I visited a start-up that develops scaffold recipes for cartilage repair. Its partner labs print a plastic lattice on one machine, then fill it with cell-laden gel by hand. They want a benchtop 3D bioprinter that does both jobs and hardens the gel. The first five must be in labs within four months, then we build about 40 a year.

What they told me:
- The lattice is laid on flat glass from two thermoplastics, 1.75 mm filament, at up to 250 °C. Constructs reach 80 mm in height.
- The gel goes onto the lattice, or into wells up to 17 mm deep. It sets under 405 nm light.
- Gel, plastic and light must reach every place they serve on a standard well plate's area, 127.8 x 85.5 mm.
- Gel comes in disposable 5 mL Luer syringes to ISO 7886-1. It needs 2 bar, and doses in steps of 2 µL or finer.
- Needles change every run. Afterwards gel and plastic must still line up within 0.2 mm.
- The bed carries 0.5 kg, often open dishes of liquid, and warms to 60 °C.
- Travel across the dish at 40 mm/s or more.
- Users watch and reach the dish from the front while it runs, so nothing may push harder than 150 N. They want an emergency stop within reach. Spilt medium must not reach the mains.
- The bench bay is 700 x 700 mm, stop and plugs included, with nothing above it. Two people carry the machine: 35 kg at most.
- 230 V, 350 W, run from a laptop by USB.

They can pay a price that leaves us 7,000 euros for parts and labour, and 5,000 euros for all tooling. The builder is a sheet-metal and machining shop. Its deburring tumbler takes nothing longer than 300 mm.

**Design reasoning**

**What has to move over what**

The largest thing on the bed is a well plate, 127.8 x 85.5. I take a glass of 120 x 146 and lay the plate's long side front to back; crosswise, rail, beam and body would all grow by 26 mm.

Dishes hold liquid, so the bed should not travel sideways. At 1 m/s² the surface tilts by a tenth, which is 3.6 mm across a 35 mm well. The tools therefore travel in x and y on a gantry, and the bed only rises and falls.

One carriage holds the syringe on the left, the curing lamp in the middle and a dual hot end on the right. With all tips at one height, idle tips would drag through the gel or hit a well's rim. So syringe and hot end each get a 25 mm lift. With the needle down, the raised nozzles stand 27.5 mm above its tip and the lamp 27 mm, enough for a 17 mm well.

The needle is 112.5 mm from the farther nozzle. Add the glass's 120 and x needs 232.5 mm; I give it 236. In y the nozzles sit 17 mm behind the needle, so 146 + 17 = 163, and I give 168. The lamp sits 28 mm behind the needle; at 32 it would stop 3 mm short of a centred well plate's front edge.

**Fitting the bay**

Travel plus a 96 mm saddle makes a 332 mm X rail. End blocks, beam ends, walls and covers bring the body to 626 mm. The Y rails stand on edge against the side plates. Laid flat, their end blocks would take 74 mm instead of 44 on each side: a 686 mm body, and 741 over its right door and the stop box, which is over the bay. On edge, the pulley shafts are upright and no plain cross shaft can join them. I accept a second Y motor, and each end of the gantry homes on its own sensor.

**Belts, rails and motors**

A 2 mm lead screw would turn at 1,500 rpm for 50 mm/s. A 22-tooth, 3 mm pitch belt moves 66 mm a turn and needs 0.76 turns a second. All steppers run open loop; encoders would spend the cost aim on loads this small.

- X: 0.9 N m x 2π / 0.066 m gives about 85 N at stall, 60 N rated. The loaded carriage is about 2.7 kg, so 2 m/s² asks 5.4 N plus friction.
- Y: 0.45 N m gives 42 N a side, 30 N rated.

Both axes use double round rails with plain bearings, which run dry above open dishes. The right-hand Y bearings float 1 mm along the beam, because a bent-sheet frame won't hold its span like a machined base.

All six end blocks are alike, milled from 6061 aluminium. The pulley enters through a 32 mm pocket with 8.5 mm corners, and each bearing is pressed in from its own side, with both seats bored in one set-up. The shafts are turned stainless steel.

**A bed you can reach**

Screws at the corners would stand between the user and the dish. I hang the bed from a column behind a slot in the rear wall, with one Tr8x2 screw 284 mm behind the bed's centre. The front then opens 412 mm wide between the pillars.

The price is sag. A bare 3 mm steel arm, 100 wide, bends 5 N x 164³ / (3 x 210,000 x 225) = 0.16 mm ahead of its gussets. So both gussets run on under the bed as blades 16 mm high, screwed to the arm. Arm and gussets are steel; aluminium would bend three times as far.

At its full 0.45 N m the Z motor would push 2π x 0.45 x 0.35 / 0.002 = 495 N, far too much near fingers. Even at 0.3 A it could reach 157 N, should the screw's efficiency be 0.5. With the driver at 0.22 A about 0.07 N m is left after the sprung nut's drag, and that gives 77 N at the 0.35 I assume, or 110 N at 0.5. The loaded bed asks about 50 N, friction included.

The glass snaps under four printed nylon corner clips that stand no higher than its face. A 60 W mat warms the aluminium plate below.

**Dosing the gel**

Air pressure would be simple, but the dose then follows the gel's viscosity. A screw on the plunger sets volume directly. The 12.35 mm bore has 120 mm², so one full step of 0.01 mm is 1.2 µL. The rated 50 N gives 4.2 bar; 2 bar takes 24 N and the rest is for the seal.

The syringe stands 35 mm ahead of the screw, which puts 1.75 N m on the slider. A short plain slide could jam, so it runs on a 9 mm profile rail. The lifts use the same kind of stage. Screw efficiency is about 0.37, below one half, so nothing drops when power goes.

A stirrup and one screw hold the thumb plate, so the plunger can also pull back. The barrel's flange is clamped down against that pull. Holder, jaw and stirrup are printed PA12.

**Two plastics**

Two feeder motors on the carriage would add mass to the X axis. They sit on the beam's right end and push filament through PTFE tubes. A short motor alone gives 0.12 N m / 5.5 mm = 22 N. Geared 17:50 it gives 57 N at stall and 36 N rated, or 15 MPa on the filament.

The layer fans sit beside the heater blocks. At 250 °C and 6.5 mm away their nylon rings could soften, so 1.5 mm aluminium plates carry and screen them. Toward the front the blocks would lie open to a reaching hand, so an apron of the same sheet hangs there from the heat sink's fan. It ends 5 mm above the nozzles' tips, level with the fan rings.

**Lining up the tips**

Each tool plate sits on two dowels 25 mm apart, one in a reamed hole and one in a slot, so it returns to its place. For new needles, two light barriers cross 6 mm above the glass and find each tip.

**Frame and covers for 40 a year**

Floor, side plates and rear wall are about 0.8 m² of 3 mm sheet: 6.4 kg in aluminium, 18.8 kg in steel. Steel would take a 25 kg machine past 35, so the frame is 5052, cut by laser and bent. A bulkhead under the deck, with a post inside each pillar, braces the front of the side plates and leaves the opening free.

The tooling budget rules out moulds for covers this large. All but the aluminium rear cover are 3 mm ABS, cut flat, bent hot over forms and painted; the rear hood is vacuum formed. Pillar caps and small housings are printed PA12. Floor, rear cover and beam are too long for the tumbler, so the router breaks their edges. So are side plates, rear wall, bulkhead, inner walls and their ribs, bed arm and gussets, whose edges must be broken by hand. A blue light band runs under the front, and a lit bar sits in the left side.

**Power, spills and cables**

The 24 V, 350 W supply stands on 10 mm spacers under the deck. Six 8 mm drains lie below the open wells and the deck's notch. The supply's mains terminals lie open just ahead of that notch, so a guard of bent ABS, glued under the deck, hangs round them and ends 3 mm above their wires. The stop button opens two relays in series, which cuts motors and heaters. Floor, rear wall and rear cover have earth studs.

The trunks to gantry, carriage and bed are flat ribbons rated for a 15 mm bend radius. They are clamped at both ends of each loop, so none of their plugs flexes. Round leads arch freely from the carriage to the two tools, which move only 25 mm against it.

**Building and servicing it**

Floor, supply, rear wall, side plates and bulkhead come first, then motors, front and deck. Next are the Z column and the Y axes, whose belt clamps are shut before the inner walls hide them. Bed, beam, carriage, tools and boards follow, and the covers go on last. Later, four screws open each side door and six the rear cover, with the controller behind it.

**Check against the brief**

- Reach: met. Needle and nozzles reach the whole glass. The lamp's axis stops 8 mm short of the glass's front edge, but passes a centred plate's by 1 mm. The plate may stand up to 9 mm farther back, but not farther forward.
- Height: met as drawn, 92 mm under the needle and 94.5 under the nozzles. The levelling nuts come within 3 mm of the deck, so the switch strip asked for below them may take up to 12 mm of this; that 80 mm remain must be checked once the strip is chosen.
- Wells: met; the holder is 20 mm above the needle's tip. The fan rings are only 5 mm above the nozzles, so plastic stays on flat glass.
- Light: the lamp is a 3 W LED pen at 405 nm, as asked; the exposure that sets their gel, also at the foot of a 17 mm well, is to be tested.
- Syringe: the holder is bored for a 14 mm barrel; 5 mL syringes of other makes are to be tested. A barrel over 14.4 mm won't enter, and would need a holder and jaw with a wider bore. A change takes five screws.
- Dose: met by calculation, 1.2 µL a full step against 2 µL. Pressure: not shown yet; 2 bar leaves 26 N of the rated 50 N for the seal, whose friction has to be measured on the labs' syringes.
- Alignment within 0.2 mm: to be tested. A plate blocks the barriers, so tips are found before it goes on.
- 0.5 kg: carried, but I estimate the glass sinks nearly 0.2 mm, so height is set by hand with the dish in place. The plate stands loose, with no nest; one that keeps its front edge within the lamp's reach has to be added before release.
- 250 °C and 60 °C: to be tested. The apron screens the heater blocks from a reaching hand, its own heat to be tested; the nozzles below it stay bare. That burn hazard is open: a guard for them has to be worked out, or a rule for reaching in agreed with the buyer.
- Speed: met, 50 mm/s rated in x and y.
- Push: to be tested. Z is worst, at 77 N plus about 27 N of bed weight going down, and that rests on an assumed screw efficiency of 0.35; at 0.5 it is 110 N, 137 N with the weight. A finger gap under the lowest bed: missed, there is none. A switch strip under the arm and its levelling nuts must stop the bed at a touch, then raise it together with any lowered tool, so that no tip is driven into the dish; the 12 mm of spare height make room for it. Its type, its mount round the nuts and its input at the controller have to be worked out. The strip is not in the model below yet, and holds up its release. A raised bed can reach lowered tools, and near the gantry's rear end a barrier's mount can meet the lamp's tip; soft limits, still to be set in the firmware, and the low current must guard against these.
- Emergency stop: met. It stands beside the left front pillar, about 85 mm behind the front edge; at the rear left corner it would be over 500. Its own lead runs back under the floor. Spills: to be tested, with the guard round the supply's terminals.
- Bay: met. The body is 626 x 560, or 313 + 52 + 316 = 681 wide over the right door and the stop box, and about 130 mm stays free behind the inlet for its plug.
- Mass: about 25 kg estimated, to be weighed.
- Power: met; about 8 A at 24 V, 192 W, with every heater on, or 240 W from the mains at a supply efficiency of 0.8, against 350 W. USB: met.
- Cost: not costed; quotes have to show 7,000 euros for parts and labour and 5,000 for all tooling. Formed and printed covers, one end block for all three belts and open-loop motors serve it.
- First five in four months: not shown; delivery and building times have to be planned. The only shaped tooling they wait for is the forms for the covers.

design.py (build123d, millimetres) builds the pieces and their assembly, and ends with product, the parts list, where each made piece names the folder of its shop programs. Its other words: bodies: what moves as one, the first standing still; joins: how the copies of a body hold; joints: a tree, each at 0 in the pose drawn; flexible: thin and springy; stops: copies that meet at the end of a range; couples: gears, screws, belts and cables; springs: their two ends; cables: drawn only; order: each copy with the way it comes from, and how far; show: about six seconds of the product at work; beside: lies by the product; carries: the load of its use; yearly: how many are made in a year; spec: the ratings, loads, sizes and flows of such a product; drives: what moves each axis; tools: tool points with their payload. Part 1 of 6:

FILE: design.py
"""Benchtop bioprinter: a belt-driven XY gantry over a lifting bed, with a syringe pump, a dual hot end and a curing lamp."""

from collections import defaultdict
from contextlib import contextmanager
from functools import cache
from math import acos, asin, cos, degrees, hypot, radians, sin, sqrt, tan

from build123d import *


# ---------------------------------------------------------------- Sizes

SIDES = (-1, 1)
GAP = 0.3  # seam between covers
PITCH = {2: 0.4, 2.5: 0.45, 3: 0.5, 4: 0.7, 5: 0.8, 6: 1, 12: 1.5}
CLEAR = {2.5: 2.9, 3: 3.4, 4: 4.5, 5: 5.5}
PILOT = {2.2: 1.8, 2.9: 2.3}  # for thread-forming screws
SEAT_PRESS = 0.01  # a bearing's seat is so much under its outer ring
BEARINGS = {"608": (8, 22, 7, 12.5), "686": (6, 13, 5, 8.2), "623": (3, 10, 4, 5.2), "MR85": (5, 8, 2.5, 6.2)}  # bore, outside, width, inner ring
CLINCH_D, STUD_D, STANDOFF_D, INSERT_D = 5.4, 4, 4.2, 4  # holes of an M4 clinch nut, an M4 clinch stud, an M3 standoff or clinch nut, an M3 insert
SHAFT_FLAT = 0.5  # depth of the flat under a set screw
EDGE_BREAK = 0.3  # the router's chamfer on the cut edges of floor, rear cover and gantry beam

# Covers
SKIN, RIB_T, FLAT = 3, 8, 4  # ABS sheet, its ribs, the straight between two hot bends
FOOT_H, FOOT_D, DECK_Z, WALL_Z = 18, 30, 125, 431
FRONT_HALF, FRONT_R = 250, 800
FRONT_CY = sqrt(FRONT_R**2 - FRONT_HALF**2)
PILLAR_R, PILLAR_Z, PILLAR_END, FLANK, FLANK_SCREW = 44, 422, 88, 15, 30
PILLAR_SCREW_Z, CAP_SCREW_Z, PILLAR_BRACKET = (68, 338), 415, (25, 12)
PILLAR_BRACKET_Y, PILLAR_BRACKET_SCREW_Y = 60, 53
PILLAR_NOTCH = (2, 22)  # depth and height of the Y belt's way past the pillar's rear edge
CAP_H, CAP_WALL, CAP_SPIGOT, CAP_FULLNESS, CAP_CORNER = 54, 2.5, 14, 2.7, 14
SIDE_X, SIDE_Y, SIDE_R = 313, 220, 1400
SIDE_END, CORNER_R, BACK_Y, BACK_HALF = 11, 35, 519.5, 242
DOOR_ANGLES, DOOR_Z, DOOR_LAP = (-2.8, 6.8), (40, 340), 20
BATTEN = (14, 6)
SIDE_LIGHT_ANGLE, SIDE_LIGHT_Z, SIDE_LIGHT = -4.8, 210, (14, 140, 6)
HOOD_Y, HOOD_HALF, HOOD_H, HOOD_EDGE, HOOD_DRAFT = 395, (303, 283), 42, 36, 3
LUG_X, LUG_Z, LUG_PITCH, LUG = 150, 418, 36, (60, 5)
BUTTON_Z, BUTTON_D, BEZEL = 70, 19, (40, 1)
FRONT_RIB_W, FRONT_RIB_R, RIB_SCREW_X = 32, 778, (70, 200)
SIDE_RIB_X, SIDE_RIB_Y, SIDE_RIB_SCREWS = 277, (100, 440), ((291, 125), (290, 385))
WELL_START, WELL_R, WELL_ANGLES, WELL_CORNER, WELL_FRONT = (145, 444), 1000, (9, 9.8), 6, 86.3
POSTS, POST_D, DECK_KNOB, KNOB = ((138, 112), (134, 428)), 8, (162, 94), (19, 13)
DECK_NOTCH_R, DECK_SCREW = 22, (90, -18)
BAND_TAPE = 0.5  # foam tape between light band and floor, which grow differently with heat
BAND_INSET, BAND_Z, BAND_END, LED_COUNT, LED_PITCH, LED_Z, LED_HOLE = 4, 3, (50, 55), 26, 1000 / 60, 8, 3.5
TAPE_R = FRONT_R - BAND_INSET - SKIN  # the tape is glued to the band's inner face, and has its pitch there

# Chassis
SHEET = 3
FLOOR_Z = FOOT_H + SHEET
WALL_X, WALL_T, PLATE_X, REAR_Y, BACK_T = 240, 2, 270, 445, 1.5
WALL_SLOT_Y, WALL_SLOT_H, Z_SLOT_W, Z_SLOT_Z = (98, 386), 60, 111, (123, 336)
WALL_SPACERS = ((120, 50), (405, 50), (120, 325), (277, 325), (405, 325))
WALL_FOOT_GAP = 1.2  # an inner wall hangs on its spacers, so far clear of the floor
WALL_RIB, WALL_RIB_Y = (12, 6), (92, 400)
WALL_HOLES, REAR_HOLES = (((190, 266), 24), ((398, 188), 14)), ((186, 110), (217, 98))
HATCH = ((388, 38), (285, 167), (186, 168), (154, 144), (226, 38))
HATCH_SCREWS = ((328, 88), (238, 60))
FEET = ((215, 60), (215, 490))
PLATE_FOOT_SCREWS, PLATE_TOP_SCREWS = ((257, 70), (257, 230), (257, 385)), ((286, 150), (286, 340))
REAR_FOOT_SCREWS, CORNER_SCREWS = ((-175, 461), (0, 461), (175, 461)), ((431, 65), (431, 165), (431, 265))
BULKHEAD_Y, BULKHEAD_POST_X, BULKHEAD_Z = 64, 218, (30, 118, 352)  # its underside, the top of its cross bar and that of its posts
BULKHEAD_SCREWS, BULKHEAD_HOLES, BULKHEAD_NOTCH = [(79, z) for z in (42, 110, 225, 343)], (4, 85, 52), 8
CORNER_BLOCK, CORNER_BLOCK_Z, CORNER_BLOCK_SCREW = (25, 12), 347, 17
BACK_SPACERS = ((215, 60), (60, 50), (215, 400))
REAR_WINDOW_X, REAR_WINDOW_Z, REAR_WINDOW = 104, 62, (48, 44, 10)  # cable ways into the base
SIDE_WINDOW_X, SIDE_WINDOW_Z, SIDE_WINDOW, TAPE_LEAD_Y = 251, 102, (12, 30, 5), 14  # cable ways
SUPPLY_Y, SUPPLY, SUPPLY_HOLES, SUPPLY_SPACER = 255, (115, 215, 30), (50, 150), 10
DRAINS, DRAIN_D = ((25, 425), (190, 150), (190, 400)), 8  # under the deck's notch and in both wells
SPLASH_GUARD = (4, 35, 49)  # its gap round the supply, its length along it, and its lower edge
GROMMET_D, COVER_STUD, WALL_STUD = 10, (85, 105), (60, 80)
EARTH_STUD, INLET, USB_PORT, STOP_GLAND = (95, 400), (130, 72), (-130, 72), (-185, 45)
CASE_FAN, CASE_FAN_SIZE, CASE_FAN_HOLES = (-160, 250), (60, 15), 50
STOP_BOX_AT, STOP_BOX, STOP_LID, STOP_KNOCKOUT, STOP_COLLAR = (-339, 44), (52, 56, 54), 14, (12, 21, 20), (22, 28, 14)

# Belt axes: X along the rail, Y across it, Z out of the mounting face
SHAFT_D, SHAFT_Z, RAIL_GAUGE, RAIL_WEB = 10, 22, 40, (9, 12)
GUIDE, GUIDE_Z, GUIDE_PITCH, RAIL_STOP = (24, 16), (15, 35), 42, (8, 18, 31)
BRACKET_T, BRACKET_REACH, BRACKET_SCREW = 2, 25, (9, 20)  # of the motors on the rear wall
BLOCK, BLOCK_AXIS, BLOCK_SCREW, BLOCK_POCKET = (52, 74, 44), (36, 16), (12, 24), (50, 32, 30)
POCKET_CORNER, SHOULDER_D, SEAT_CHAMFER, BEARING_Y, CAP_D, CAP_SCREW = 8.5, 17, 0.4, 17, 21.95, 31
TEETH, BELT_PITCH, PULLEY_D, PULLEY_W, PULLEY_FLANGE, PULLEY_HUB, PULLEY_SCREW = 22, 3, 20.25, 17, (25, 1), (15, 15), 12  # HTD 3M; the hub's diameter and end
BELT_W, BELT_T, CLAMP, CLAMP_EAR, CLAMP_SCREW, JAW_T, JAW_W, PAD_W, PAD_SCREW, PAD_GRIP = 15, 1.2, (40, 22), 17, 10.5, 5, 28, 31, 12, 5
BELT_PLAY, JAW_GROOVES = 0.2, (12, 17, 1.8, 1.2)  # count, length, width, depth
BELT_Z = BLOCK_AXIS[1] + PULLEY_D / 2
AXLE_D, DRIVE_SHAFT_END, COUPLING, COUPLING_SCREW = 8, 56, (20, 30), 10
HUB_GAP, HUB_SLIT, HUB_SCREW = 3, 1, (2.5, 6.5, 8.5)  # of the X coupling: between its hubs, their slit, and the seat of a clamp screw
AXLE_PLAY, AXLE_FLATS = 0.03, ((PULLEY_SCREW - 3, PULLEY_SCREW + 3), (42, DRIVE_SHAFT_END))
SENSOR, SENSOR_OFFSET, MAGNET = (26, 10, 13), 10, (6, 4, 4)  # a Hall switch, its distance outside a rail's shaft, and the magnet that passes 2 over it
MAGNET_BACK = 1  # the magnet lies so far behind its bearing's end, which alone meets the stop
GUIDE_FLOAT = 1  # the right Y bearings float along the beam, and so take up the errors of its span
X_RAIL, X_RAIL_Z, BEAM_Y, X_RAIL_SCREWS, X_SENSOR = 332, 400, 307, (-140, 0, 140), 150
Y_RAIL, Y_RAIL_Z, Y_RAIL_SCREWS, Y_SENSOR = 364, 393, (-155, 0, 155), 124
X_PULLEY, Y_PULLEY = X_RAIL / 2 + BLOCK_AXIS[0], Y_RAIL / 2 + BLOCK_AXIS[0]
Y_RAIL_Y = REAR_Y + SHEET + BRACKET_REACH - Y_PULLEY
Y_RANGE, Z_RANGE, LIFT_RANGE, PLUNGER_RANGE = (-97, 71), (-92, 18), (-25, 0), (-46.5, 14)

# Motors: square, screw square, pilot, shaft, shaft length
NEMA23, NEMA17, NEMA11 = (56, 47.14, 38.1, 6.35, 21), (42, 31, 22, 5, 24), (28, 23, 22, 6, 0)
X_MOTOR_L, AXIS_MOTOR_L, FEEDER_MOTOR_L, STAGE_MOTOR_L, PUMP_MOTOR_L = 53, 48, 25, 32, 45
X_MOTOR_Z, Y_MOTOR_Z, Z_MOTOR_Z = 481, 312, 94

# Gantry
GANTRY_Y, BEAM_HALF, BEAM_Z, BEAM_FRONT, BEAM_TRAY = 272, PLATE_X - GUIDE_Z[1], (360, 442), 236, 22
BEAM_TOP_Z, BEAM_END_SCREWS_Y, BEAM_SPARE_X, TAB_X, TAB_W, TAB_TOP = 433, {-1: (270, 292), 1: (253, 292)}, (-150, 126), -92, 32, 477
JUNCTION_AT, JUNCTION, TRAY_HALF, TRAY_WINDOW = (115, 370), (70, 14, 13), 225, (26, 12)
FEEDER_1, FEEDER_2, MOUNT_T, MOUNT_LEG = (241, 258, 484), (240, 317, 490), 6, 6
FEEDER_H, FEEDER_BASE, FILAMENT, WHEEL_D, WHEEL_Z, TUBE_SEAT_Y = 20, 4, (5.8, 11.5), 11, (4.5, 15.5), 15.5
IDLER_X = (WHEEL_D + BEARINGS["623"][1]) / 2  # without filament, the idler rests on the wheel's rims
GEAR_MODULE, PINION_TEETH, GEAR_TEETH, GEAR_Z, BACKLASH, GEAR_ROOM = 0.5, 17, 50, (-4, -0.5), 0.04, 0.5
GEAR_SPAN = GEAR_MODULE * (PINION_TEETH + GEAR_TEETH) / 2
FEEDER_BORE, FEEDER_BRIDGE_D, FEEDER_SCREW_Z = 7, 12, 2  # behind the gear shaft's bearings; round the outer one; the seat of the motor's screws
LEVER_Z, LEVER_W, LEVER_TIP, LEVER_SWING, LEVER_SEAT, BUSH_D = (6, 17), 8, -30, 8, 18, 5
FEEDER_SPRING_X, FEEDER_SPRING_Y, FEEDER_BLOCK_Y = -12, (-12.5, 11), 9
FUNNEL_D, FUNNEL_L, FILAMENT_R = 6, 4, 50  # lead-ins of the filament, and its tightest bend

# Bed stage
Z_GAUGE, Z_RAIL, Z_RAIL_Z, Z_RAIL_Y, Z_RAIL_SCREWS, Z_SENSOR = 80, 250, 245, 478, (-105, 0, 105), -112
COLUMN_HALF, COLUMN_Z, COLUMN_SCREW_X, COLUMN_SCREW_Z = 66, (105, 375), 80, (135, 335)
Z_SCREW_Y, Z_SCREW_D, Z_SCREW_Z, LEAD = REAR_Y - BRACKET_REACH, 8, (119, 359), 2
Z_BLOCK, Z_BLOCK_Z, Z_BLOCK_SCREW, KEEPER_X = (36, 41, 14), 336, 11, 13.6
Z_NUT_FLANGE, NUT_SCREW, Z_GUIDE_Z, Z_GUIDE_WAY = (22, 3.5), 8, (240, 330), (22, 370)  # width and top of a guide's way in the rear wall
Z_BRACKET_HALF, Z_BRACKET_Z, GUSSET_Y, ARM_HALF = 57, 309, 300, 50
BLADE_Y, BLADE_H, BLADE_NOTCH, GUSSET_FOOT, GUSSET_FEET = 105, 10, (219, 14, 3), 15, [(42, y) for y in (115, 210, 305, 410)]  # each gusset runs on under the bed as a low blade
BED_Y, ARM_Z, SPIDER_Z, HEAT_PLATE_Z, GLASS = 136, 229, 251, 262, (120, 146, 3)
DIAGONAL, LEVEL_R, POD_R, POD_SCREW_R, POD, BEAM_HEIGHT, POD_SET_X = 50, 108, 154, 134, (22, 26), 20, -1.8
BED_JUNCTION_Y, POD_PEG = 262, (3, 2.5, 146)  # the peg's diameter, length and radius on the bed
CLIP_LEG, CLIP_RIM, CLIP_SCREW = 26, 3, 6
GLASS_BEVEL, CLIP_WALL, CLIP_NOSE, CLIP_PRELOAD = 1, 1.5, 8, 0.6  # a finger's thickness, the length of its nose, and how far the glass bends it

# Carriage and its screw stages: X across, -Y out of the mounting face, Z up
CARRIAGE_X, STATION, PLATE_T, SADDLE, SADDLE_X = -4, 52, 6, (96, 56, 10), 4
X_RANGE = [side * (X_RAIL - SADDLE[0]) / 2 - SADDLE_X - CARRIAGE_X for side in SIDES]
CARRIAGE_Y = BEAM_Y - GUIDE_Z[1] - SADDLE[2] - PLATE_T
CARRIAGE_HALF, CARRIAGE_Z, WING_HALF, WING_Z = 72, (340, 474), 84, (376, 452)
STAGE_AXIS, PUMP_AXIS, SHELF, SHELF_SCREW, PILOT_PLAY = 26, 32, (32, 15.5, 8), 9, 0.1  # a shelf's width, reach past the screw and thickness
MINI_RAIL, MINI_RAIL_HOLES, MINI_BLOCK, MINI_BLOCK_HOLES = (9, 6.5, 95), (7.5, 27.5, 87.5), (20, 10, 29), (15, 10)  # MGN9C
MINI_THREAD, MINI_SCREW_REACH = 3, 2.5  # depth of the MGN9C block's blind M3 threads, and how far a slider's screws enter them
SLIDER, SLIDER_HOLES, SLIDER_GRIP, STAGE_NUT = (32, 33, 28), (25, 20), {STAGE_AXIS: 22.5, PUMP_AXIS: 27.5}, (10, 22, 3)
SLIDER_EDGE, DOWEL, DOWEL_FIT = 2, (3, 10), 0.02  # a shoulder squares a slider on its block; two dowels, so much tight in it and loose in the plate, locate a tool
DOWEL_SLOT = (3.6, 3.03)  # the second dowel only clocks the plate, in a slot that points at the first
STAGE_SENSOR, STAGE_SENSOR_X, STAGE_STOP_X = (8, 9, 16), 15, -8.5  # the slider passes 1 over the sensor
LIFT_SHELF_Z, LIFT_RAIL_Z, LIFT_SLIDER_Z, LIFT_SCREW_L, LIFT_SENSOR_Z = 345, 375, 436, 118, 450
PUMP_SHELF_Z, PUMP_RAIL_Z, PUMP_SLIDER_Z, PUMP_SCREW_L, PUMP_SENSOR_Z = 400, 412, 474, 143, 502
TOOL_Y = CARRIAGE_Y - MINI_BLOCK[1] - SLIDER[1] - PLATE_T  # front face of both tool plates
SYRINGE_X, HOT_X = CARRIAGE_X - STATION, CARRIAGE_X + STATION
CARRIAGE_COVER_HALF, CARRIAGE_COVER_Y, CARRIAGE_COVER_Z, CARRIAGE_COVER_SCREWS_Z = 28, 222, (345, 478), (445, 354)
LAMP_Y, LAMP_D, LAMP_Z, LAMP_SCREW, PEN_D, PEN_Z, LAMP_TIP_Z = 168, 21, (344, 394), (14, 366), 13, (319, 386), 295
NOSE_Y, PEN_SPIGOT, TIP_BORE = 186, (10, 8), 10.1
HEAD_BOARD, HEAD_BOARD_AT, HEAD_BOARD_SCREWS, HEAD_SPACER = (150, 38), (27, 463), (-34, 20, 66), 4
HEAD_BOARD_SCREW_Z = 466

# Syringe pump
PUMP_HALF, PUMP_PLATE_Z, PUMP_Y, PUMP_COVER_Z, PUMP_COVER_T, PUMP_COVER_BACK = 20, (334, 547), 157, (356, 551), 1.5, 238
PUMP_SCREWS_Z, PUMP_SLOT, PUMP_WINDOW, PUMP_WINDOW_Z = (474, 515), (16, 410, 505), (30, 10), 538
PUMP_BLOCK_Z, THUMB_WHEEL, PUMP_FOOT, PUMP_CABLE_Z = 521, (39, 8), (2 * PUMP_HALF, 30), (385, 514)
FOOT_CHANNEL = (30, 10)  # the motor's end hangs in it
FOOT_SCREW, PLUG_GROMMET_D = (175, 360), 14  # y and z of the screws that tie both covers to the foot; the motor lead's plug passes its grommet
DUCT, DUCT_Z = (30, 150, 5), 449
PUMP_TOP_SCREWS = ((185, PUMP_BLOCK_Z + SHELF[2] / 2), (TOOL_Y + PLATE_T / 2, 529))  # through the covers, into the bearing block and into the plate
HOLDER, HOLDER_Z, HOLDER_SCREW, JAW_SCREW, HOLDER_SLOT = (47, 45, 85), 313, 13, (13, 362), (8, 338)
SYRINGE_Y, BARREL_D, BARREL_BORE, BARREL_Z, FLANGE, NEEDLE_Z = 140, 14, 12.35, (325, 395), (28, 16, 2), 293
BARREL_PLAY, JAW_CORD, CORD_ANGLE, CORD_SQUEEZE = 0.4, (3, 60), 60, 0.8  # two sponge cords in the jaw press the barrel into its bed with about 6 N
THUMB_Z, THUMB_D, PLUNGER_RIBS, PLUNGER_L, NOSE = 452, 15, (10.5, 1.2), 79, (15, 455, 461)
SHOE, SHOE_Y, SHOE_SLOTS = (25, 448, 465.5), (132, 146.5, 156), (18, 12)  # width, underside and top; front, the strap's rear, and rear; slots for the thumb plates and ribs of 5 mL syringes to ISO 7886-1
FLANGE_SCREW, FLANGE_NIP = (19.25, 144), 0.4  # the clamp lies on the barrel's flange, and its ends are drawn down by so much to the holder

# Hot end
HOT_HALF, HOT_WALL, HOT_Y, HOT_Z, HOT_SCREWS_Z = 20, 2.5, 138, (347, 466), (417, 456)
HOT_SLOT, HOT_WINDOW = (6, 415, 462), (38, 180, 440)
NOZZLE_X, NOZZLE_Y, NOZZLE_Z, SINK, SINK_Z, SINK_SCREW = 8.5, 157, 295.5, (30, 18, 41), 315, (11, 351.5)
HEATER_BLOCK, HEATER_Z, CARTRIDGE_Y, THERMISTOR_Y = (15, 24, 11.5), 301.5, 9, -5.3
SINK_FAN, SINK_FAN_Z, SINK_FAN_HOLES = (30, 10), 331, 24
LAYER_FAN, LAYER_FAN_AT, LAYER_FAN_HOLES, FAN_RING = (25, 6), (160, 320), 20, (39, 8.5)
AIR_SLOT, AIR_ANGLE = (14, 4.4), 38  # a blower's outlet, and the slope of the jet that passes under the heater block to the tip
SHIELD_X, SHIELD, SHIELD_BACK, SHIELD_Z, SHIELD_SCREWS = 21, (28, 1.5), 190, (305, 399), ((168, 393), (184, 393))
HOT_LID_Y, HOT_LID_SCREWS, HOT_LEADS_AT = 150, ((15.5, 186), (15.5, 202)), (-6, TOOL_Y - 10)
HEATER_APRON = (24, 300.5, 322.5)  # half its width, its lower and its upper edge

# Moving cables: each trunk is two high-flex ribbons that lie loosely on each other, rated for a radius of 15
RIBBON_T, RIBBON_SQUEEZE, RIBBON_CLAMP_L, RIBBON_EAR = 1.5, 0.3, 10, (4.5, 4)  # thickness, and pitch of the cores; from a ribbon's edge to a clamp's screw, and on to its end
RIBBON_CLAMPS = {"Trunk clamp": (12, 4), "Head ribbon clamp": (12, 2), "Bed ribbon clamp": (4, 2)}  # cores across, and layers
Y_LOOP_X, Y_LOOP_Z, Y_LOOP_L = -196, (415, 365), 320  # its clamps on the rear wall and on the beam, and its length between them
X_LOOP_Y, X_CLAMP_X, LOOP_R, LOOP_SPARE = 335, 45, 24, 4  # the clamps from the carriage's middle; what stays straight of a leg at the end of the travel
TROUGH_T, TROUGH_Z, TROUGH_END, TROUGH_BACK = 2, (364, 377, 406), 70, 355  # tops of its floor, its wall and its ear
TRUNK_RUN_Z, TRUNK_RUN_CLAMPS = 386, (TAB_X, 22)
HOOK_X, HOOK_Y, HOOK_Z, HOOK_FOOT, HOOK_SCREW, HOOK_SHELF = (34, 50, 72), (269, 280, 314.5, 317.5), (443.5, 447.5), (8, 14), (14, 436), 6  # of the carriage's trunk bracket
Z_LOOP_Y, Z_LOOP_Z, Z_CLAMPS_Z = 453, 140, (376, 244)  # the loop's plane and bottom; its clamps on the rear wall and on the arm

# Controller board, on the back of the rear wall
BOARD_T, CONTROLLER, CONTROLLER_AT, CONTROLLER_EDGE, STANDOFF_L = 1.6, (136, 200), (-161, 232), 5, 12
CONTROLLER_PLUGS = {  # from the board's middle, seen from the rear
    "supply": (-46, -90), "stop": (-26, -90), "usb": (-10, -90), "button": (8, -90), "front light": (22, -90), "side light": (34, -90), "case fan": (46, -90),
    "bed": (-60, -22), "z motor": (-60, -2), "right y motor": (-60, 14), "right y home": (-60, 28), "z home": (-60, 41), "left y motor": (60, 4), "left y home": (60, -14),
    "head": (24, 88), "gantry": (-30, 88)}
HEAD_PLUGS = {"trunk": (-29, -9), "pump": (60, -9), "syringe lift": (32, -9), "lamp": (40, 11), "hot end": (-19, 11), "hot lift": (-61, -9)}
PLUG_H = 7

# ---------------------------------------------------------------- Features

X, Y, Z = Vector(1, 0, 0), Vector(0, 1, 0), Vector(0, 0, 1)
CUT = Mode.SUBTRACT
STANDING = (Align.CENTER, Align.CENTER, Align.MIN)


def on(point, way=Z, x_dir=None):
    """The place at a point whose Z points that way."""
    return Plane(origin=point, z_dir=way, x_dir=x_dir).location


def polar(r, angle, centre=(0, 0)):
    return Vector(centre[0] + r * cos(radians(angle)), centre[1] + r * sin(radians(angle)))


def corners(a, b):
    """The corners of a rectangle a by b about the origin."""
    return [(i * a / 2, j * b / 2) for i in SIDES for j in SIDES]


def both(points):
    """The points, and their mirror images across x = 0."""
    return [(side * p[0], *p[1:]) for side in SIDES for p in points]


def lying(points, z):
    return [(x, y, z) for x, y in points]


def standing(points, y):
    return [(x, y, z) for x, z in points]


def across_y(y):
    """Sketch plane at y: its axes are x and z, and it extrudes toward -y."""
    return Plane.XZ.offset(-y)


def slab(xs, ys, zs, mode=Mode.ADD):
    """A block between two values on each axis."""
    with Locations((min(xs), min(ys), min(zs))):
        Box(*(abs(b - a) for a, b in (xs, ys, zs)), align=Align.MIN, mode=mode)


def boss(points, way, d, length, mode=Mode.ADD):
    """Round bosses that run that way from the points."""
    with Locations(*(on(p, way) for p in points)):
        Cylinder(d / 2, length, align=STANDING, mode=mode)


def holes(points, way, d, depth):
    boss(points, way, d, depth, CUT)


def tapped(points, way, m, depth):
    """Blind threads; the tap drill goes four pitches deeper."""
    holes(points, way, m, depth)
    holes(points, way, round(m - PITCH[m], 1), depth + 4 * PITCH[m])


def countersunk(points, way, m, depth):
    """Clearance holes for ISO 10642 screws."""
    holes(points, way, CLEAR[m], depth)
    with Locations(*(on(p, way) for p in points)):
        Cone(1.12 * m, CLEAR[m] / 2, 1.12 * m - CLEAR[m] / 2, align=STANDING, mode=CUT)


def circles(points, d, mode=CUT):
    """Holes of a sketch."""
    with Locations(*points):
        Circle(d / 2, mode=mode)


def window(centre, width, height, r, mode=CUT):
    """A rounded rectangle of a sketch."""
    with Locations(centre):
        RectangleRounded(width, height, r, mode=mode)


def outline(points, r):
    """A polygon whose corners are rounded."""
    face = Face(Wire.make_polygon(points))
    face = face.fillet_2d(r, face.vertices())
    return face if face.normal_at().Z > 0 else -face


def turned(profile):
    """A body of revolution about Z from (diameter, z) corners."""
    revolve(Face(Wire.make_polygon([(d / 2, 0, z) for d, z in profile])), Axis.Z)


def fold(a, b, out, up, t, leg):
    """A square bend of radius t off the sheet's edge a-b, which lies on the face inside the bend, and the straight leg beyond it."""
    a = Vector(a)
    at = lambda u, v: a + out * u + up * v
    arc = lambda r: Edge.make_three_point_arc(at(0, t - r), at(r / sqrt(2), t - r / sqrt(2)), at(r, t))
    tip = [at(t, t), at(t, t + leg), at(2 * t, t + leg), at(2 * t, t)] if leg else [at(t, t), at(2 * t, t)]
    section = Wire([arc(t), *(Edge.make_line(p, q) for p, q in zip(tip, tip[1:])), arc(2 * t), Edge.make_line(at(0, -t), a)])
    extrude(Face(section), (Vector(b) - a).length, dir=Vector(b) - a)


def trace(path, inset=0):
    """The edges of a plan line (start, heading, steps) that turns left, moved left by inset. A step is a length, or (radius, angle)."""
    start, heading, steps = path
    point, edges = polar(inset, heading + 90, tuple(start)), []
    for step in steps:
        if isinstance(step, tuple):
            r, angle = step[0] - inset, step[1]
            centre = tuple(polar(r, heading + 90, tuple(point)))
            edges.append(Edge.make_three_point_arc(point, polar(r, heading - 90 + angle / 2, centre), polar(r, heading - 90 + angle, centre)))
            heading += angle
        else:
            edges.append(Edge.make_line(point, polar(step, heading, tuple(point))))
        point = edges[-1] @ 1
    return edges


def closed(*runs):
    """The face inside edges and points that follow each other; straight lines close the gaps."""
    ends = [(r @ 0, r @ 1) if isinstance(r, Edge) else (Vector(r), Vector(r)) for r in runs]
    links = [Edge.make_line(a[1], b[0]) for a, b in zip(ends, ends[1:] + ends[:1]) if (a[1] - b[0]).length > 1e-5]
    face = Face(Wire([r for r in runs if isinstance(r, Edge)] + links))
    return face if face.normal_at().Z > 0 else -face


def backward(edges):
    return [Edge.make_line(e @ 1, e @ 0) if e.geom_type == GeomType.LINE else Edge.make_three_point_arc(e @ 1, e @ 0.5, e @ 0) for e in edges[::-1]]


def band(path, outer, inner):
    """The plan of a bent sheet between two insets."""
    return closed(*trace(path, outer), *backward(trace(path, inner)))


def upright(face, z0, z1, mode=Mode.ADD):
    extrude(Pos(0, 0, z0) * face, z1 - z0, dir=Z, mode=mode)


def other_hand(shape):
    with BuildPart() as piece:
        add(shape)
        mirror(about=Plane.YZ, mode=Mode.REPLACE)
    return piece.part


def front_line(half_angle, end=(FLAT,)):
    """The front's bow, which goes on with these steps at each end."""
    x, y, _ = trace((on_front(FRONT_R, 0), 0, [(FRONT_R, half_angle), *end]))[-1] @ 1
    turn = half_angle + sum(step[1] for step in end if isinstance(step, tuple))
    return (-x, y), -turn, [*end[::-1], (FRONT_R, 2 * half_angle), *end]


def on_front(r, x):
    """The point at x on a bow of radius r about the front's centre."""
    return x, FRONT_CY - sqrt(r**2 - x**2)


def on_side(angle, z=0, inset=0):
    """A point on the right side's bow."""
    return polar(SIDE_R - inset, angle, (SIDE_X - SIDE_R, SIDE_Y)) + Z * z


def on_flank(z, inset=0):
    """A point of the right pillar's flat flank."""
    return polar(PILLAR_R - inset, -FLANK, (FRONT_HALF, PILLAR_R)) + polar(FLANK_SCREW, 90 - FLANK) + Z * z


def side_angle(y):
    return degrees(asin((y - SIDE_Y) / SIDE_R))


def side_line(y):
    """The right side from y round the rear corner."""
    start = side_angle(y + FLAT)
    bows = [FLAT, (SIDE_R, SIDE_END - start), FLAT, (CORNER_R, 90 - SIDE_END)]
    path = (on_side(start) - polar(FLAT, 90 + start), 90 + start, bows)
    return path[0], path[1], [*bows, (trace(path)[-1] @ 1).X - BACK_HALF]


# Plan lines of the covers
FRONT_ANGLE = degrees(asin((FRONT_HALF - FLAT - GAP) / FRONT_R))
FRONT_LINE, SIDE_LINE = front_line(FRONT_ANGLE), side_line(PILLAR_END + 2 * GAP)
BAND_LINE = front_line(FRONT_ANGLE, [2 * FLAT, BAND_END, FLAT])
FLANK_L = (PILLAR_END - SKIN * sin(radians(FLANK)) - PILLAR_R * (1 - sin(radians(FLANK)))) / cos(radians(FLANK))
PILLAR_LINE = (polar(PILLAR_R, 90 + FLANK, (FRONT_HALF, PILLAR_R)) + polar(SKIN, FLANK), 180 + FLANK, [SKIN, (PILLAR_R, 270 - 2 * FLANK), FLANK_L])
WELL_LINE = (WELL_START, 270 - WELL_ANGLES[0], [FLAT, (WELL_R, sum(WELL_ANGLES)), FLAT, (WELL_CORNER, 90 - WELL_ANGLES[1]), WELL_FRONT])
DOOR_LINE = (on_side(DOOR_ANGLES[0]) - polar(FLAT, 90 + DOOR_ANGLES[0]), 90 + DOOR_ANGLES[0], [FLAT, (SIDE_R, DOOR_ANGLES[1] - DOOR_ANGLES[0]), FLAT])
WELL_Y = (trace(WELL_LINE)[-1] @ 1).Y

# Hole patterns that two pieces share
FLOOR_RIB_SCREWS = both([on_front(FRONT_RIB_R, x) for x in RIB_SCREW_X])
DOOR_SCREWS = [(angle, z) for angle in (DOOR_ANGLES[0] + 0.25, DOOR_ANGLES[1] - 0.25) for z in (DOOR_Z[0] + DOOR_LAP / 2, DOOR_Z[1] - DOOR_LAP / 2)]
LED_ANGLES = [270 + degrees((k - (LED_COUNT - 1) / 2) * LED_PITCH / TAPE_R) for k in range(LED_COUNT)]
LUG_SCREWS = both([(LUG_X + side * LUG_PITCH / 2, LUG_Z) for side in SIDES])
COLUMN_SCREWS = both([(COLUMN_SCREW_X, z) for z in COLUMN_SCREW_Z])
Y_MOTOR_X = PLATE_X - BLOCK_AXIS[1]
BRACKET_SCREWS = [(x + side * BRACKET_SCREW[0], z + BRACKET_SCREW[1]) for x, z in ((-Y_MOTOR_X, Y_MOTOR_Z), (Y_MOTOR_X, Y_MOTOR_Z), (0, Z_MOTOR_Z)) for side in SIDES]
CONTROLLER_HOLES = [(i * (CONTROLLER[0] / 2 - CONTROLLER_EDGE), j * (CONTROLLER[1] / 2 - CONTROLLER_EDGE)) for i in SIDES for j in SIDES] + [(0, -60), (0, 72), (-50, -7), (50, -7)]
CONTROLLER_SCREWS = [(CONTROLLER_AT[0] - u, CONTROLLER_AT[1] + v) for u, v in CONTROLLER_HOLES]
HEAD_BOARD_HOLES = [(HEAD_BOARD_AT[0] - x, HEAD_BOARD_SCREW_Z - HEAD_BOARD_AT[1]) for x in HEAD_BOARD_SCREWS]
JUNCTION_HOLES = both([(JUNCTION[0] / 2 - 4, 0)])
GUIDE_SCREWS, CLAMP_SCREWS, PAD_SCREWS = corners(GUIDE_PITCH, RAIL_GAUGE), [(0, side * CLAMP_SCREW) for side in SIDES], both([(PAD_SCREW, 0)])
Z_GUIDE_SCREWS = both([(Z_GAUGE / 2, z) for z in Z_GUIDE_Z])
BED_CORNERS, POD_HANDS = (DIAGONAL, 180 - DIAGONAL, 180 + DIAGONAL, -DIAGONAL), (1, -1, 1, -1)  # the side of each pod on which its set screw and lead lie
LEVEL_SCREWS = [polar(LEVEL_R, angle, (0, BED_Y)) for angle in BED_CORNERS]
CLIP_SCREWS = [(x, BED_Y + y) for x, y in corners(GLASS[0] - 2 * CLIP_SCREW, GLASS[1] - 2 * CLIP_SCREW)]
TOOL_SCREWS = [(x, LIFT_SLIDER_Z + z) for x, z in corners(*SLIDER_HOLES)]
TOOL_DOWELS = both([(SLIDER_HOLES[0] / 2, LIFT_SLIDER_Z)])
LAYER_FAN_SCREWS = [(side * LAYER_FAN_HOLES / 2, side * LAYER_FAN_HOLES / 2) for side in SIDES]

# Each ribbon clamp with its place: Z stands on its seat, and its screws lie along X
WEB_Y, X_LOOP_Z = BEAM_Y + SHEET, (TROUGH_Z[0], TROUGH_Z[0] + 2 * LOOP_R)
WALL_CLAMPS = [("Trunk clamp", on((Y_LOOP_X, REAR_Y, Y_LOOP_Z[0]), -Y, X)), ("Bed ribbon clamp", on((-LOOP_R, REAR_Y + SHEET, Z_CLAMPS_Z[0]), Y, X))]
BEAM_CLAMP = "Trunk clamp", on((Y_LOOP_X, WEB_Y, Y_LOOP_Z[1]), Y, X)
RUN_CLAMPS = [("Trunk clamp", on((x, WEB_Y + TROUGH_T, TRUNK_RUN_Z), Y, Z)) for x in TRUNK_RUN_CLAMPS]
TROUGH_CLAMP = "Head ribbon clamp", on((CARRIAGE_X + X_CLAMP_X, X_LOOP_Y, X_LOOP_Z[0]), Z, Y)
HOOK_CLAMP = "Head ribbon clamp", on((X_CLAMP_X, X_LOOP_Y, X_LOOP_Z[1]), Z, Y)  # from the carriage's middle
ARM_CLAMP = "Bed ribbon clamp", on((LOOP_R - RIBBON_T, Z_LOOP_Y, Z_CLAMPS_Z[1]), X, Y)


def clamp_reach(piece):
    """From a ribbon clamp's middle to each of its screws."""
    return RIBBON_CLAMPS[piece][0] * RIBBON_T / 2 + RIBBON_EAR[0]


def clamp_holes(*clamps):
    """Where the screws of these ribbon clamps enter their seats."""
    return [(place * Pos(side * clamp_reach(piece), 0)).position for piece, place in clamps for side in SIDES]


def rail_holes(stations, gauge=RAIL_GAUGE):
    """Along and across: the threads in a rail's two legs."""
    return [(u, side * (gauge / 2 - 4)) for u in stations for side in SIDES]


def block_holes(rail, end):
    """Along and across: the threads of the end block at that end of a rail."""
    return [(end * (rail / 2 + BLOCK_SCREW[0]), side * BLOCK_SCREW[1]) for side in SIDES]


def axis_holes(centre, rail, stations, idler_end):
    """In a mounting plate's sketch: holes for a rail and its drive block, and slots in which the idler block tensions the belt."""
    with Locations(centre):
        circles(rail_holes(stations), CLEAR[4])
        circles(block_holes(rail, -idler_end), CLEAR[5])
        with Locations(*((u + idler_end * 1.5, v) for u, v in block_holes(rail, idler_end))):
            SlotCenterToCenter(3, CLEAR[5], mode=CUT)


def stop_screws(slider_z, span):
    """Travel and height of the M4 heads that a stage's block runs against."""
    return [(travel, slider_z + travel + end * (MINI_BLOCK[2] + 7) / 2) for end, travel in zip(SIDES, span)]


LIFT_STOPS, PUMP_STOPS = stop_screws(LIFT_SLIDER_Z, LIFT_RANGE), stop_screws(PUMP_SLIDER_Z, PLUNGER_RANGE)[1:]  # below, the plunger ends in its barrel


def stage_holes(x, rail_z, sensor_z, stops):
    """In a plate's sketch: the threads for a screw stage's rail, home sensor and stops."""
    circles([(x, rail_z + z) for z in MINI_RAIL_HOLES] + [(x + STAGE_SENSOR_X, sensor_z + STAGE_SENSOR[2] / 4)], 3)
    circles([(x + STAGE_STOP_X, z) for _, z in stops], 4)


def dowel_seats():
    """In a tool plate's sketch: a hole and a slot for its slider's two ISO 2338 dowels."""
    circles(TOOL_DOWELS[:1], DOWEL[0] + DOWEL_FIT)
    with Locations(TOOL_DOWELS[1]):
        SlotOverall(*DOWEL_SLOT, mode=CUT)


# ---------------------------------------------------------------- Chassis


def make_floor():
    inset = SKIN + GAP
    front = trace((on_front(FRONT_R, 0), 0, [(FRONT_R, FRONT_ANGLE)]), inset)
    nose = trace(((FRONT_HALF, 0), 0, [(PILLAR_R, 90 - FLANK), FLANK_L - FLAT]), inset)
    side = trace(side_line(PILLAR_END + FLAT), inset)
    with BuildPart() as piece:
        with BuildSketch(Plane.XY.offset(FOOT_H)):
            add(closed(*front, *nose, *side, (0, (side[-1] @ 1).Y)))
            mirror(about=Plane.YZ)
            circles(both(FEET), CLINCH_D)
            circles([*both(PLATE_FOOT_SCREWS), *REAR_FOOT_SCREWS], CLEAR[4])
            circles([(x, SUPPLY_Y + y) for x, y in corners(*SUPPLY_HOLES)], CLEAR[4])
            circles([*both(POSTS), *both(SIDE_RIB_SCREWS), *FLOOR_RIB_SCREWS], CLEAR[3])
            circles([EARTH_STUD], STUD_D)
            circles([(0, TAPE_LEAD_Y)], GROMMET_D)  # lead of the LED tape
            circles(both(DRAINS), DRAIN_D)
            with Locations(*both([(92, SUPPLY_Y)])):  # air inlets
                with GridLocations(0, 14, 1, 12):
                    SlotOverall(44, 5, mode=CUT)
        extrude(amount=SHEET)
    return piece.part


@cache
def make_right_side_plate():
    """Carries a Y axis."""
    front, back = Y_RAIL_Y - Y_RAIL / 2 - BLOCK[0], Y_RAIL_Y + Y_RAIL / 2 + BLOCK[0]
    low, high, step = FLOOR_Z + 2 * SHEET, WALL_Z - 2 * SHEET, Y_RAIL_Z - BLOCK[1] / 2 - 6
    with BuildPart() as piece:
        with BuildSketch(Plane.YZ.offset(PLATE_X)):
            add(outline([(front, low), (REAR_Y + 2, low), (REAR_Y + 2, step), (back, step), (back, high), (front, high)], 3))
            window((265, 185), 230, 230, 25)
            axis_holes((Y_RAIL_Y, Y_RAIL_Z), Y_RAIL, Y_RAIL_SCREWS, -1)
            circles([*CORNER_SCREWS, *((PILLAR_BRACKET_SCREW_Y, z) for z in PILLAR_SCREW_Z)], CLEAR[4])
            circles([*BULKHEAD_SCREWS, (REAR_Y - CORNER_BLOCK_SCREW, CORNER_BLOCK_Z)], CLEAR[4])
            circles(WALL_SPACERS, STUD_D)
            circles([(Y_RAIL_Y + Y_SENSOR, Y_RAIL_Z - RAIL_GAUGE / 2 - SENSOR_OFFSET)], 3)
        extrude(amount=SHEET)
        fold((PLATE_X, PLATE_FOOT_SCREWS[0][1] - 25, low), (PLATE_X, PLATE_FOOT_SCREWS[-1][1] + 25, low), -Z, -X, SHEET, 20)
        fold((PLATE_X + SHEET, PLATE_TOP_SCREWS[0][1] - 25, high), (PLATE_X + SHEET, PLATE_TOP_SCREWS[-1][1] + 25, high), Z, X, SHEET, 20)
        holes([(x, y, FLOOR_Z) for x, y in PLATE_FOOT_SCREWS] + [(x, y, WALL_Z - SHEET) for x, y in PLATE_TOP_SCREWS], Z, CLINCH_D, SHEET)
    return piece.part


def make_left_side_plate():
    return other_hand(make_right_side_plate())


def make_rear_wall():
    low, flat, step = FLOOR_Z + 2 * SHEET, PLATE_X - 2 * SHEET, Y_RAIL_Z - BLOCK[1] / 2 - 2
    ear, neck = Y_MOTOR_Z + 4, PLATE_X - BLOCK[2] - 2
    right = [(flat, low), (flat, ear), (PLATE_X - 0.5, ear), (PLATE_X - 0.5, step), (neck, step), (neck, WALL_Z)]
    with BuildPart() as piece:
        with BuildSketch(across_y(REAR_Y + SHEET)):
            add(outline(right + [(-x, z) for x, z in right[::-1]], 2))
            window((0, sum(Z_SLOT_Z) / 2), Z_SLOT_W, Z_SLOT_Z[1] - Z_SLOT_Z[0], 2)
            for side in SIDES:
                window((side * REAR_WINDOW_X, REAR_WINDOW_Z), *REAR_WINDOW)
                window((side * SIDE_WINDOW_X, SIDE_WINDOW_Z), *SIDE_WINDOW)
                window((side * Z_GAUGE / 2, Z_SLOT_Z[1]), Z_GUIDE_WAY[0], 2 * (Z_GUIDE_WAY[1] - Z_SLOT_Z[1]), 3)
            circles(REAR_HOLES, 10)
            circles([*COLUMN_SCREWS, *BRACKET_SCREWS, *both(BACK_SPACERS), WALL_STUD], STUD_D)
            circles(LUG_SCREWS, 3)
            circles(both([(Z_BLOCK_SCREW, Z_BLOCK_Z + Z_BLOCK[2] / 2), (PLATE_X - CORNER_BLOCK_SCREW, CORNER_BLOCK_Z)]), CLEAR[4])
            circles(CONTROLLER_SCREWS, STANDOFF_D)
        extrude(amount=SHEET)
        holes([(p.X, REAR_Y, p.Z) for p in clamp_holes(*WALL_CLAMPS)], Y, 3, SHEET)
        fold((REAR_FOOT_SCREWS[0][0] - 20, REAR_Y + SHEET, low), (REAR_FOOT_SCREWS[-1][0] + 20, REAR_Y + SHEET, low), -Z, Y, SHEET, 20)
        holes([(x, y, FLOOR_Z) for x, y in REAR_FOOT_SCREWS], Z, CLINCH_D, SHEET)
        for side in SIDES:
            fold((side * flat, REAR_Y, CORNER_SCREWS[0][1] - 20), (side * flat, REAR_Y, CORNER_SCREWS[-1][1] + 20), X * side, -Y, SHEET, 21)
            holes([(side * PLATE_X, y, z) for y, z in CORNER_SCREWS], -X * side, CLINCH_D, SHEET)
    return piece.part


def make_bulkhead():
    """A cross bar under the deck with a post in each pillar."""
    (low, bar, top), (count, pitch, d), flat = BULKHEAD_Z, BULKHEAD_HOLES, PLATE_X - 2 * SHEET
    with BuildPart() as piece:
        with BuildSketch(across_y(BULKHEAD_Y + SHEET)):
            with Locations((0, (low + top) / 2)):
                Rectangle(2 * flat, top - low)
            window((0, top), 2 * BULKHEAD_POST_X, 2 * (top - bar), 4)
            with Locations((0, (low + bar) / 2)):
                with GridLocations(pitch, 0, count, 1):
                    Circle(d / 2, mode=CUT)
        extrude(amount=SHEET)
        for side in SIDES:
            fold((side * flat, BULKHEAD_Y + SHEET, low), (side * flat, BULKHEAD_Y + SHEET, top), X * side, Y, SHEET, 18)
            holes([(side * PLATE_X, y, z) for y, z in BULKHEAD_SCREWS], -X * side, CLINCH_D, SHEET)
    return piece.part


def make_corner_block():
    """Ties a side plate to the rear wall, under the rear of its Y rail."""
    width, thick = CORNER_BLOCK
    with BuildPart() as piece:
        slab((-width, 0), (-width, 0), (-thick / 2, thick / 2))
        tapped([(0, -CORNER_BLOCK_SCREW, 0)], -X, 4, 9)
        tapped([(-CORNER_BLOCK_SCREW, 0, 0)], -Y, 4, 9)
    return piece.part


def inner_wall_sketch():
    front, back, step = PILLAR_END + 2 * GAP, REAR_Y - GAP, Y_RAIL_Y + Y_RAIL / 2 - 1
    low, under = FLOOR_Z + WALL_FOOT_GAP, Y_RAIL_Z - BLOCK[1] / 2 - 1
    add(outline([(WELL_Y + 1, low), (back, low), (back, under), (step, under), (step, WALL_Z), (front, WALL_Z), (front, DECK_Z + GAP), (WELL_Y + 1, DECK_Z + GAP)], 1))
    window((sum(WALL_SLOT_Y) / 2, Y_RAIL_Z), WALL_SLOT_Y[1] - WALL_SLOT_Y[0], WALL_SLOT_H, 2)
    circles(WALL_SPACERS, CLEAR[4])


def make_left_inner_wall():
    with BuildPart() as piece:
        with BuildSketch(Plane.YZ.offset(-WALL_X - WALL_T)):
            inner_wall_sketch()
        extrude(amount=WALL_T)
    return piece.part


def make_right_inner_wall():
    with BuildPart() as piece:
        with BuildSketch(Plane.YZ.offset(WALL_X)):
            inner_wall_sketch()
            for centre, d in WALL_HOLES:
                circles([centre], d)
            window((250, 115), 80, 60, 15)  # behind the hatch
            circles(HATCH_SCREWS, CLINCH_D)
        extrude(amount=WALL_T)
    return piece.part


def make_wall_rib():
    """Stiffens the narrow strip over an inner wall's slot."""
    width, thick = WALL_RIB
    with BuildPart() as piece:
        slab((-width / 2, width / 2), WALL_RIB_Y, (-thick / 2, thick / 2))
    return piece.part


def make_side_hatch():
    with BuildPart() as piece:
        with BuildSketch(Plane.YZ.offset(WALL_X - SKIN)):
            add(outline(HATCH, 14))
            circles(HATCH_SCREWS, CLEAR[4])
        extrude(amount=SKIN)
    return piece.part


def make_rear_cover():
    with BuildPart() as piece:
        with BuildSketch(across_y(BACK_Y)):
            window((0, (FOOT_H + WALL_Z + SKIN) / 2), 2 * (WALL_X - GAP), WALL_Z + SKIN - FOOT_H - 2 * GAP, 2, Mode.ADD)
            circles(both(BACK_SPACERS), CLEAR[4])
            with Locations(CASE_FAN):
                circles(corners(CASE_FAN_HOLES, CASE_FAN_HOLES), CLEAR[4])
                for row in range(-3, 4):
                    with Locations((0, 7.5 * row)):
                        SlotOverall(2 * round(sqrt(28**2 - (7.5 * row) ** 2)), 4, mode=CUT)
            with Locations((-CASE_FAN[0], CASE_FAN[1])):
                with GridLocations(60, 10, 2, 9):
                    SlotOverall(50, 4, mode=CUT)
            with Locations(INLET):  # IEC 60320 C14 with switch and fuse
                window((0, 0), 28, 48, 2)
                circles([(-20, 0), (20, 0)], CLEAR[3])
            circles([USB_PORT], 22.3)
            circles([STOP_GLAND], 12.3)
            circles([COVER_STUD], STUD_D)
        extrude(amount=BACK_T)
    return piece.part


def make_deck_post():
    height = DECK_Z - SKIN - FLOOR_Z
    with BuildPart() as piece:
        Cylinder(POST_D / 2, height, align=STANDING)
        chamfer(piece.edges().filter_by(GeomType.CIRCLE), 0.4)
        tapped([(0, 0, 0)], Z, 3, 9)
        tapped([(0, 0, height)], -Z, 3, 9)
    return piece.part


def make_pillar_bracket():
    """A bar between a side plate and the slanted flank of a pillar."""
    width, thick = PILLAR_BRACKET
    inner = on_flank(0, SKIN)
    reach = lambda y: inner.X + (y - inner.Y) * tan(radians(FLANK))
    near, far, root = PILLAR_BRACKET_Y - width / 2, PILLAR_BRACKET_Y + width / 2, PLATE_X + SHEET
    with BuildPart() as piece:
        upright(closed((root, near), (reach(near), near), (reach(far), far), (root, far)), -thick / 2, thick / 2)
        tapped([(root, PILLAR_BRACKET_SCREW_Y, 0)], X, 4, 9)
        tapped([inner], polar(1, 180 - FLANK), 3, 9)
    return piece.part

# ---------------------------------------------------------------- Covers


def make_front_panel():
    with BuildPart() as piece:
        upright(band(FRONT_LINE, 0, SKIN), FOOT_H, DECK_Z - SKIN)
        holes([(0, FRONT_CY - FRONT_R - 1, BUTTON_Z)], Y, BUTTON_D + GAP, 2 * SKIN)
    return piece.part


def make_button_bezel():
    with BuildPart() as piece:
        with BuildSketch():
            Circle(BEZEL[0] / 2)
            circles([(0, 0)], BUTTON_D + GAP)
        extrude(amount=BEZEL[1])
    return piece.part


def make_front_rib():
    angle = FRONT_ANGLE - 1.5
    with BuildPart() as piece:
        upright(band((polar(FRONT_R, 270 - angle, (0, FRONT_CY)), -angle, [(FRONT_R, 2 * angle)]), SKIN, SKIN + FRONT_RIB_W), 0, RIB_T)
        holes([(x, y, 0) for x, y in FLOOR_RIB_SCREWS], Z, PILOT[2.9], RIB_T)
        holes(both([(*DECK_SCREW, 0)]), Z, INSERT_D, RIB_T)
    return piece.part


def make_deck():
    edge = WALL_X - GAP
    front = trace((on_front(FRONT_R, 0), 0, [(FRONT_R, degrees(asin((FRONT_HALF - GAP) / FRONT_R)))]))
    with BuildPart() as piece:
        with BuildSketch(Plane.XY.offset(DECK_Z - SKIN)) as plan:
            add(closed(*front, (FRONT_HALF - GAP, 12), (edge, 22), (edge, WELL_Y), *backward(trace(WELL_LINE)[:-1]), (0, WELL_START[1])))
            fillet(plan.vertices().sort_by_distance((edge, 22))[0], 6)
            with Locations((edge, BULKHEAD_Y + SHEET / 2)):  # inside the pillar
                SlotCenterToCenter(2 * (edge - BULKHEAD_POST_X - 2), BULKHEAD_NOTCH, mode=CUT)
            mirror(about=Plane.YZ)
            with Locations((0, REAR_Y)):
                SlotCenterToCenter(2 * DECK_NOTCH_R, 2 * DECK_NOTCH_R, rotation=90, mode=CUT)
            circles(both([DECK_KNOB]), CLEAR[3])
        extrude(amount=SKIN)
        countersunk([(x, y, DECK_Z) for x, y in both([*POSTS, DECK_SCREW])], -Z, 3, SKIN)
    return piece.part


def make_deck_knob():
    d, height = KNOB
    with BuildPart() as piece:
        Cylinder(d / 2, height, align=STANDING)
        fillet(piece.edges().sort_by(Axis.Z)[-1], d / 2 - 1)
        tapped([(0, 0, 0)], Z, 3, 8)
    return piece.part


def make_well_skirt():
    """Closes the base along a flank of the deck."""
    with BuildPart() as piece:
        upright(band(WELL_LINE, 0, -SKIN), FLOOR_Z + GAP, DECK_Z - SKIN)
    return piece.part


def make_splash_guard():
    """Hangs from the deck round the supply's terminals, whose wires leave under it."""
    (gap, length, low), r = SPLASH_GUARD, WELL_CORNER + SKIN
    x, y = SUPPLY[0] / 2 + gap + SKIN, SUPPLY_Y + SUPPLY[1] / 2 + gap + SKIN
    path = ((x, y - length), 90, [length - r, (r, 90), 2 * (x - r), (r, 90), length - r])
    with BuildPart() as piece:
        upright(band(path, 0, SKIN), low, DECK_Z - SKIN)
    return piece.part


def make_light_band():
    with BuildPart() as piece:
        upright(band(BAND_LINE, BAND_INSET, BAND_INSET + SKIN), BAND_Z, FOOT_H - BAND_TAPE)
        for angle in LED_ANGLES:
            holes([polar(FRONT_R, angle, (0, FRONT_CY)) + Z * LED_Z], polar(-1, angle), LED_HOLE, BAND_INSET + 2 * SKIN)
    return piece.part


@cache
def make_right_pillar():
    with BuildPart() as piece:
        upright(band(PILLAR_LINE, 0, SKIN), FOOT_H, PILLAR_Z)
        slab((0, FRONT_HALF), (-1, PILLAR_END + 1), (0, DECK_Z + GAP), CUT)  # its inner half stands on the deck
        depth, height = PILLAR_NOTCH
        upright(band((*PILLAR_LINE[:2], [depth]), -1, SKIN + 1), Y_RAIL_Z - height / 2, Y_RAIL_Z + height / 2, CUT)  # the Y belt passes here
        holes([on_flank(z) for z in (*PILLAR_SCREW_Z, CAP_SCREW_Z)], polar(1, 180 - FLANK), CLEAR[3], SKIN)
    return piece.part


def make_left_pillar():
    return other_hand(make_right_pillar())


def cap_dome(wall):
    """The cap's outside, or with a wall its inside: the pillar's plan, drawn in along a superellipse."""
    corner = (PILLAR_END - CAP_CORNER * (1 - sin(radians(FLANK))) - 2 * CAP_CORNER * sin(radians(FLANK)) - PILLAR_R * (1 - sin(radians(FLANK)))) / cos(radians(FLANK))
    path = ((FRONT_HALF, 2 * PILLAR_R), 180, [(PILLAR_R, 135), (PILLAR_R, 135 - FLANK), corner, (CAP_CORNER, 90 + FLANK)])
    plan, centre = closed(*trace(path, wall)), Vector(FRONT_HALF + 3, PILLAR_R)
    sections = []
    for angle in range(0, 84, 8):
        c, s = cos(radians(angle)), sin(radians(angle))
        reach = (c**CAP_FULLNESS + s**CAP_FULLNESS) ** (-1 / CAP_FULLNESS)
        sections.append(Pos(0, 0, PILLAR_Z + (CAP_H - wall) * s * reach) * plan.scale(c * reach, about=centre))
    return Solid.make_loft([face.outer_wire() for face in sections])


@cache
def make_right_cap():
    spigot = (polar(PILLAR_R, 135, (FRONT_HALF, PILLAR_R)), 225, [(PILLAR_R, 225 - FLANK), FLANK_SCREW + 8])
    with BuildPart() as piece:
        add(cap_dome(0))
        add(cap_dome(CAP_WALL), mode=CUT)
        upright(band(spigot, SKIN + 0.2, SKIN + 0.2 + CAP_WALL), PILLAR_Z - CAP_SPIGOT, PILLAR_Z)
        upright(band(spigot, 1.5, SKIN + 0.2 + CAP_WALL), PILLAR_Z, PILLAR_Z + 4)
        boss([on_flank(CAP_SCREW_Z, SKIN)], polar(1, 180 - FLANK), 9, 9)
        holes([on_flank(CAP_SCREW_Z, SKIN)], polar(1, 180 - FLANK), PILOT[2.9], 9)
        slab((WALL_X + 2, PLATE_X + 2 * SHEET), (PILLAR_END - 10, PILLAR_END + 1), (PILLAR_Z - 1, WALL_Z - 3), CUT)  # over the side plate
    return piece.part


def make_left_cap():
    return other_hand(make_right_cap())


@cache
def make_right_side_cover():
    with BuildPart() as piece:
        upright(band(SIDE_LINE, 0, SKIN), FOOT_H, WALL_Z)
        middle, width = sum(DOOR_ANGLES) / 2, (on_side(DOOR_ANGLES[1]) - on_side(DOOR_ANGLES[0])).length
        with BuildSketch(Plane(on(on_side(middle, sum(DOOR_Z) / 2), polar(1, middle), Z))):  # behind the door
            RectangleRounded(DOOR_Z[1] - DOOR_Z[0] - 2 * DOOR_LAP, width - 2 * DOOR_LAP, 15)
        extrude(amount=5 * SKIN, both=True, mode=CUT)
        for angle, z in DOOR_SCREWS:
            holes([on_side(angle, z, -1)], polar(-1, angle), CLEAR[3], 2 * SKIN)
    return piece.part


def make_left_side_cover():
    with BuildPart() as piece:
        add(make_right_side_cover())
        with Locations(on(on_side(SIDE_LIGHT_ANGLE, SIDE_LIGHT_Z), polar(1, SIDE_LIGHT_ANGLE), Z)):
            Box(SIDE_LIGHT[1] - 20 + GAP, SIDE_LIGHT[2] + GAP, 4 * SKIN, mode=CUT)
        mirror(about=Plane.YZ, mode=Mode.REPLACE)
    return piece.part


def make_side_door():
    with BuildPart() as piece:
        upright(band(DOOR_LINE, -SKIN, 0), *DOOR_Z)
        for angle, z in DOOR_SCREWS:
            holes([on_side(angle, z, 1)], polar(1, angle), CLEAR[3], 2 * SKIN)
    return piece.part


def make_door_batten():
    """Holds the inserts of a door's screws behind the side cover."""
    height = DOOR_Z[1] - DOOR_Z[0]
    with BuildPart() as piece:
        with BuildSketch():
            RectangleRounded(height, BATTEN[0], 2)
            circles(both([((height - DOOR_LAP) / 2, 0)]), INSERT_D)
        extrude(amount=BATTEN[1])
    return piece.part


def make_side_light():
    """An edge-lit bar; its tongue passes through the left side cover."""
    proud, length, thick = SIDE_LIGHT
    with BuildPart() as piece:
        with BuildSketch():
            with Locations((0, proud / 2)):
                RectangleRounded(length, proud, 2)
            Rectangle(length - 20, 4 * SKIN)
        extrude(amount=thick)
    return piece.part


def make_side_rib():
    first, last = (side_angle(y) for y in SIDE_RIB_Y)
    arc = trace((on_side(first), 90 + first, [(SIDE_R, last - first)]), SKIN)[0]
    with BuildPart() as piece:
        upright(closed(arc, (SIDE_RIB_X, (arc @ 1).Y), (SIDE_RIB_X, (arc @ 0).Y)), -RIB_T / 2, RIB_T / 2)
        holes([(x, y, -RIB_T / 2) for x, y in SIDE_RIB_SCREWS], Z, PILOT[2.9], RIB_T)
    return piece.part


def make_top_strip():
    edges = trace(SIDE_LINE)
    with BuildPart() as piece:
        with BuildSketch(Plane.XY.offset(-SKIN / 2)):
            add(closed(*edges, (WALL_X, (edges[-1] @ 1).Y), (WALL_X, (edges[0] @ 0).Y)))
            circles(PLATE_TOP_SCREWS, CLEAR[4])
        extrude(amount=SKIN)
    return piece.part
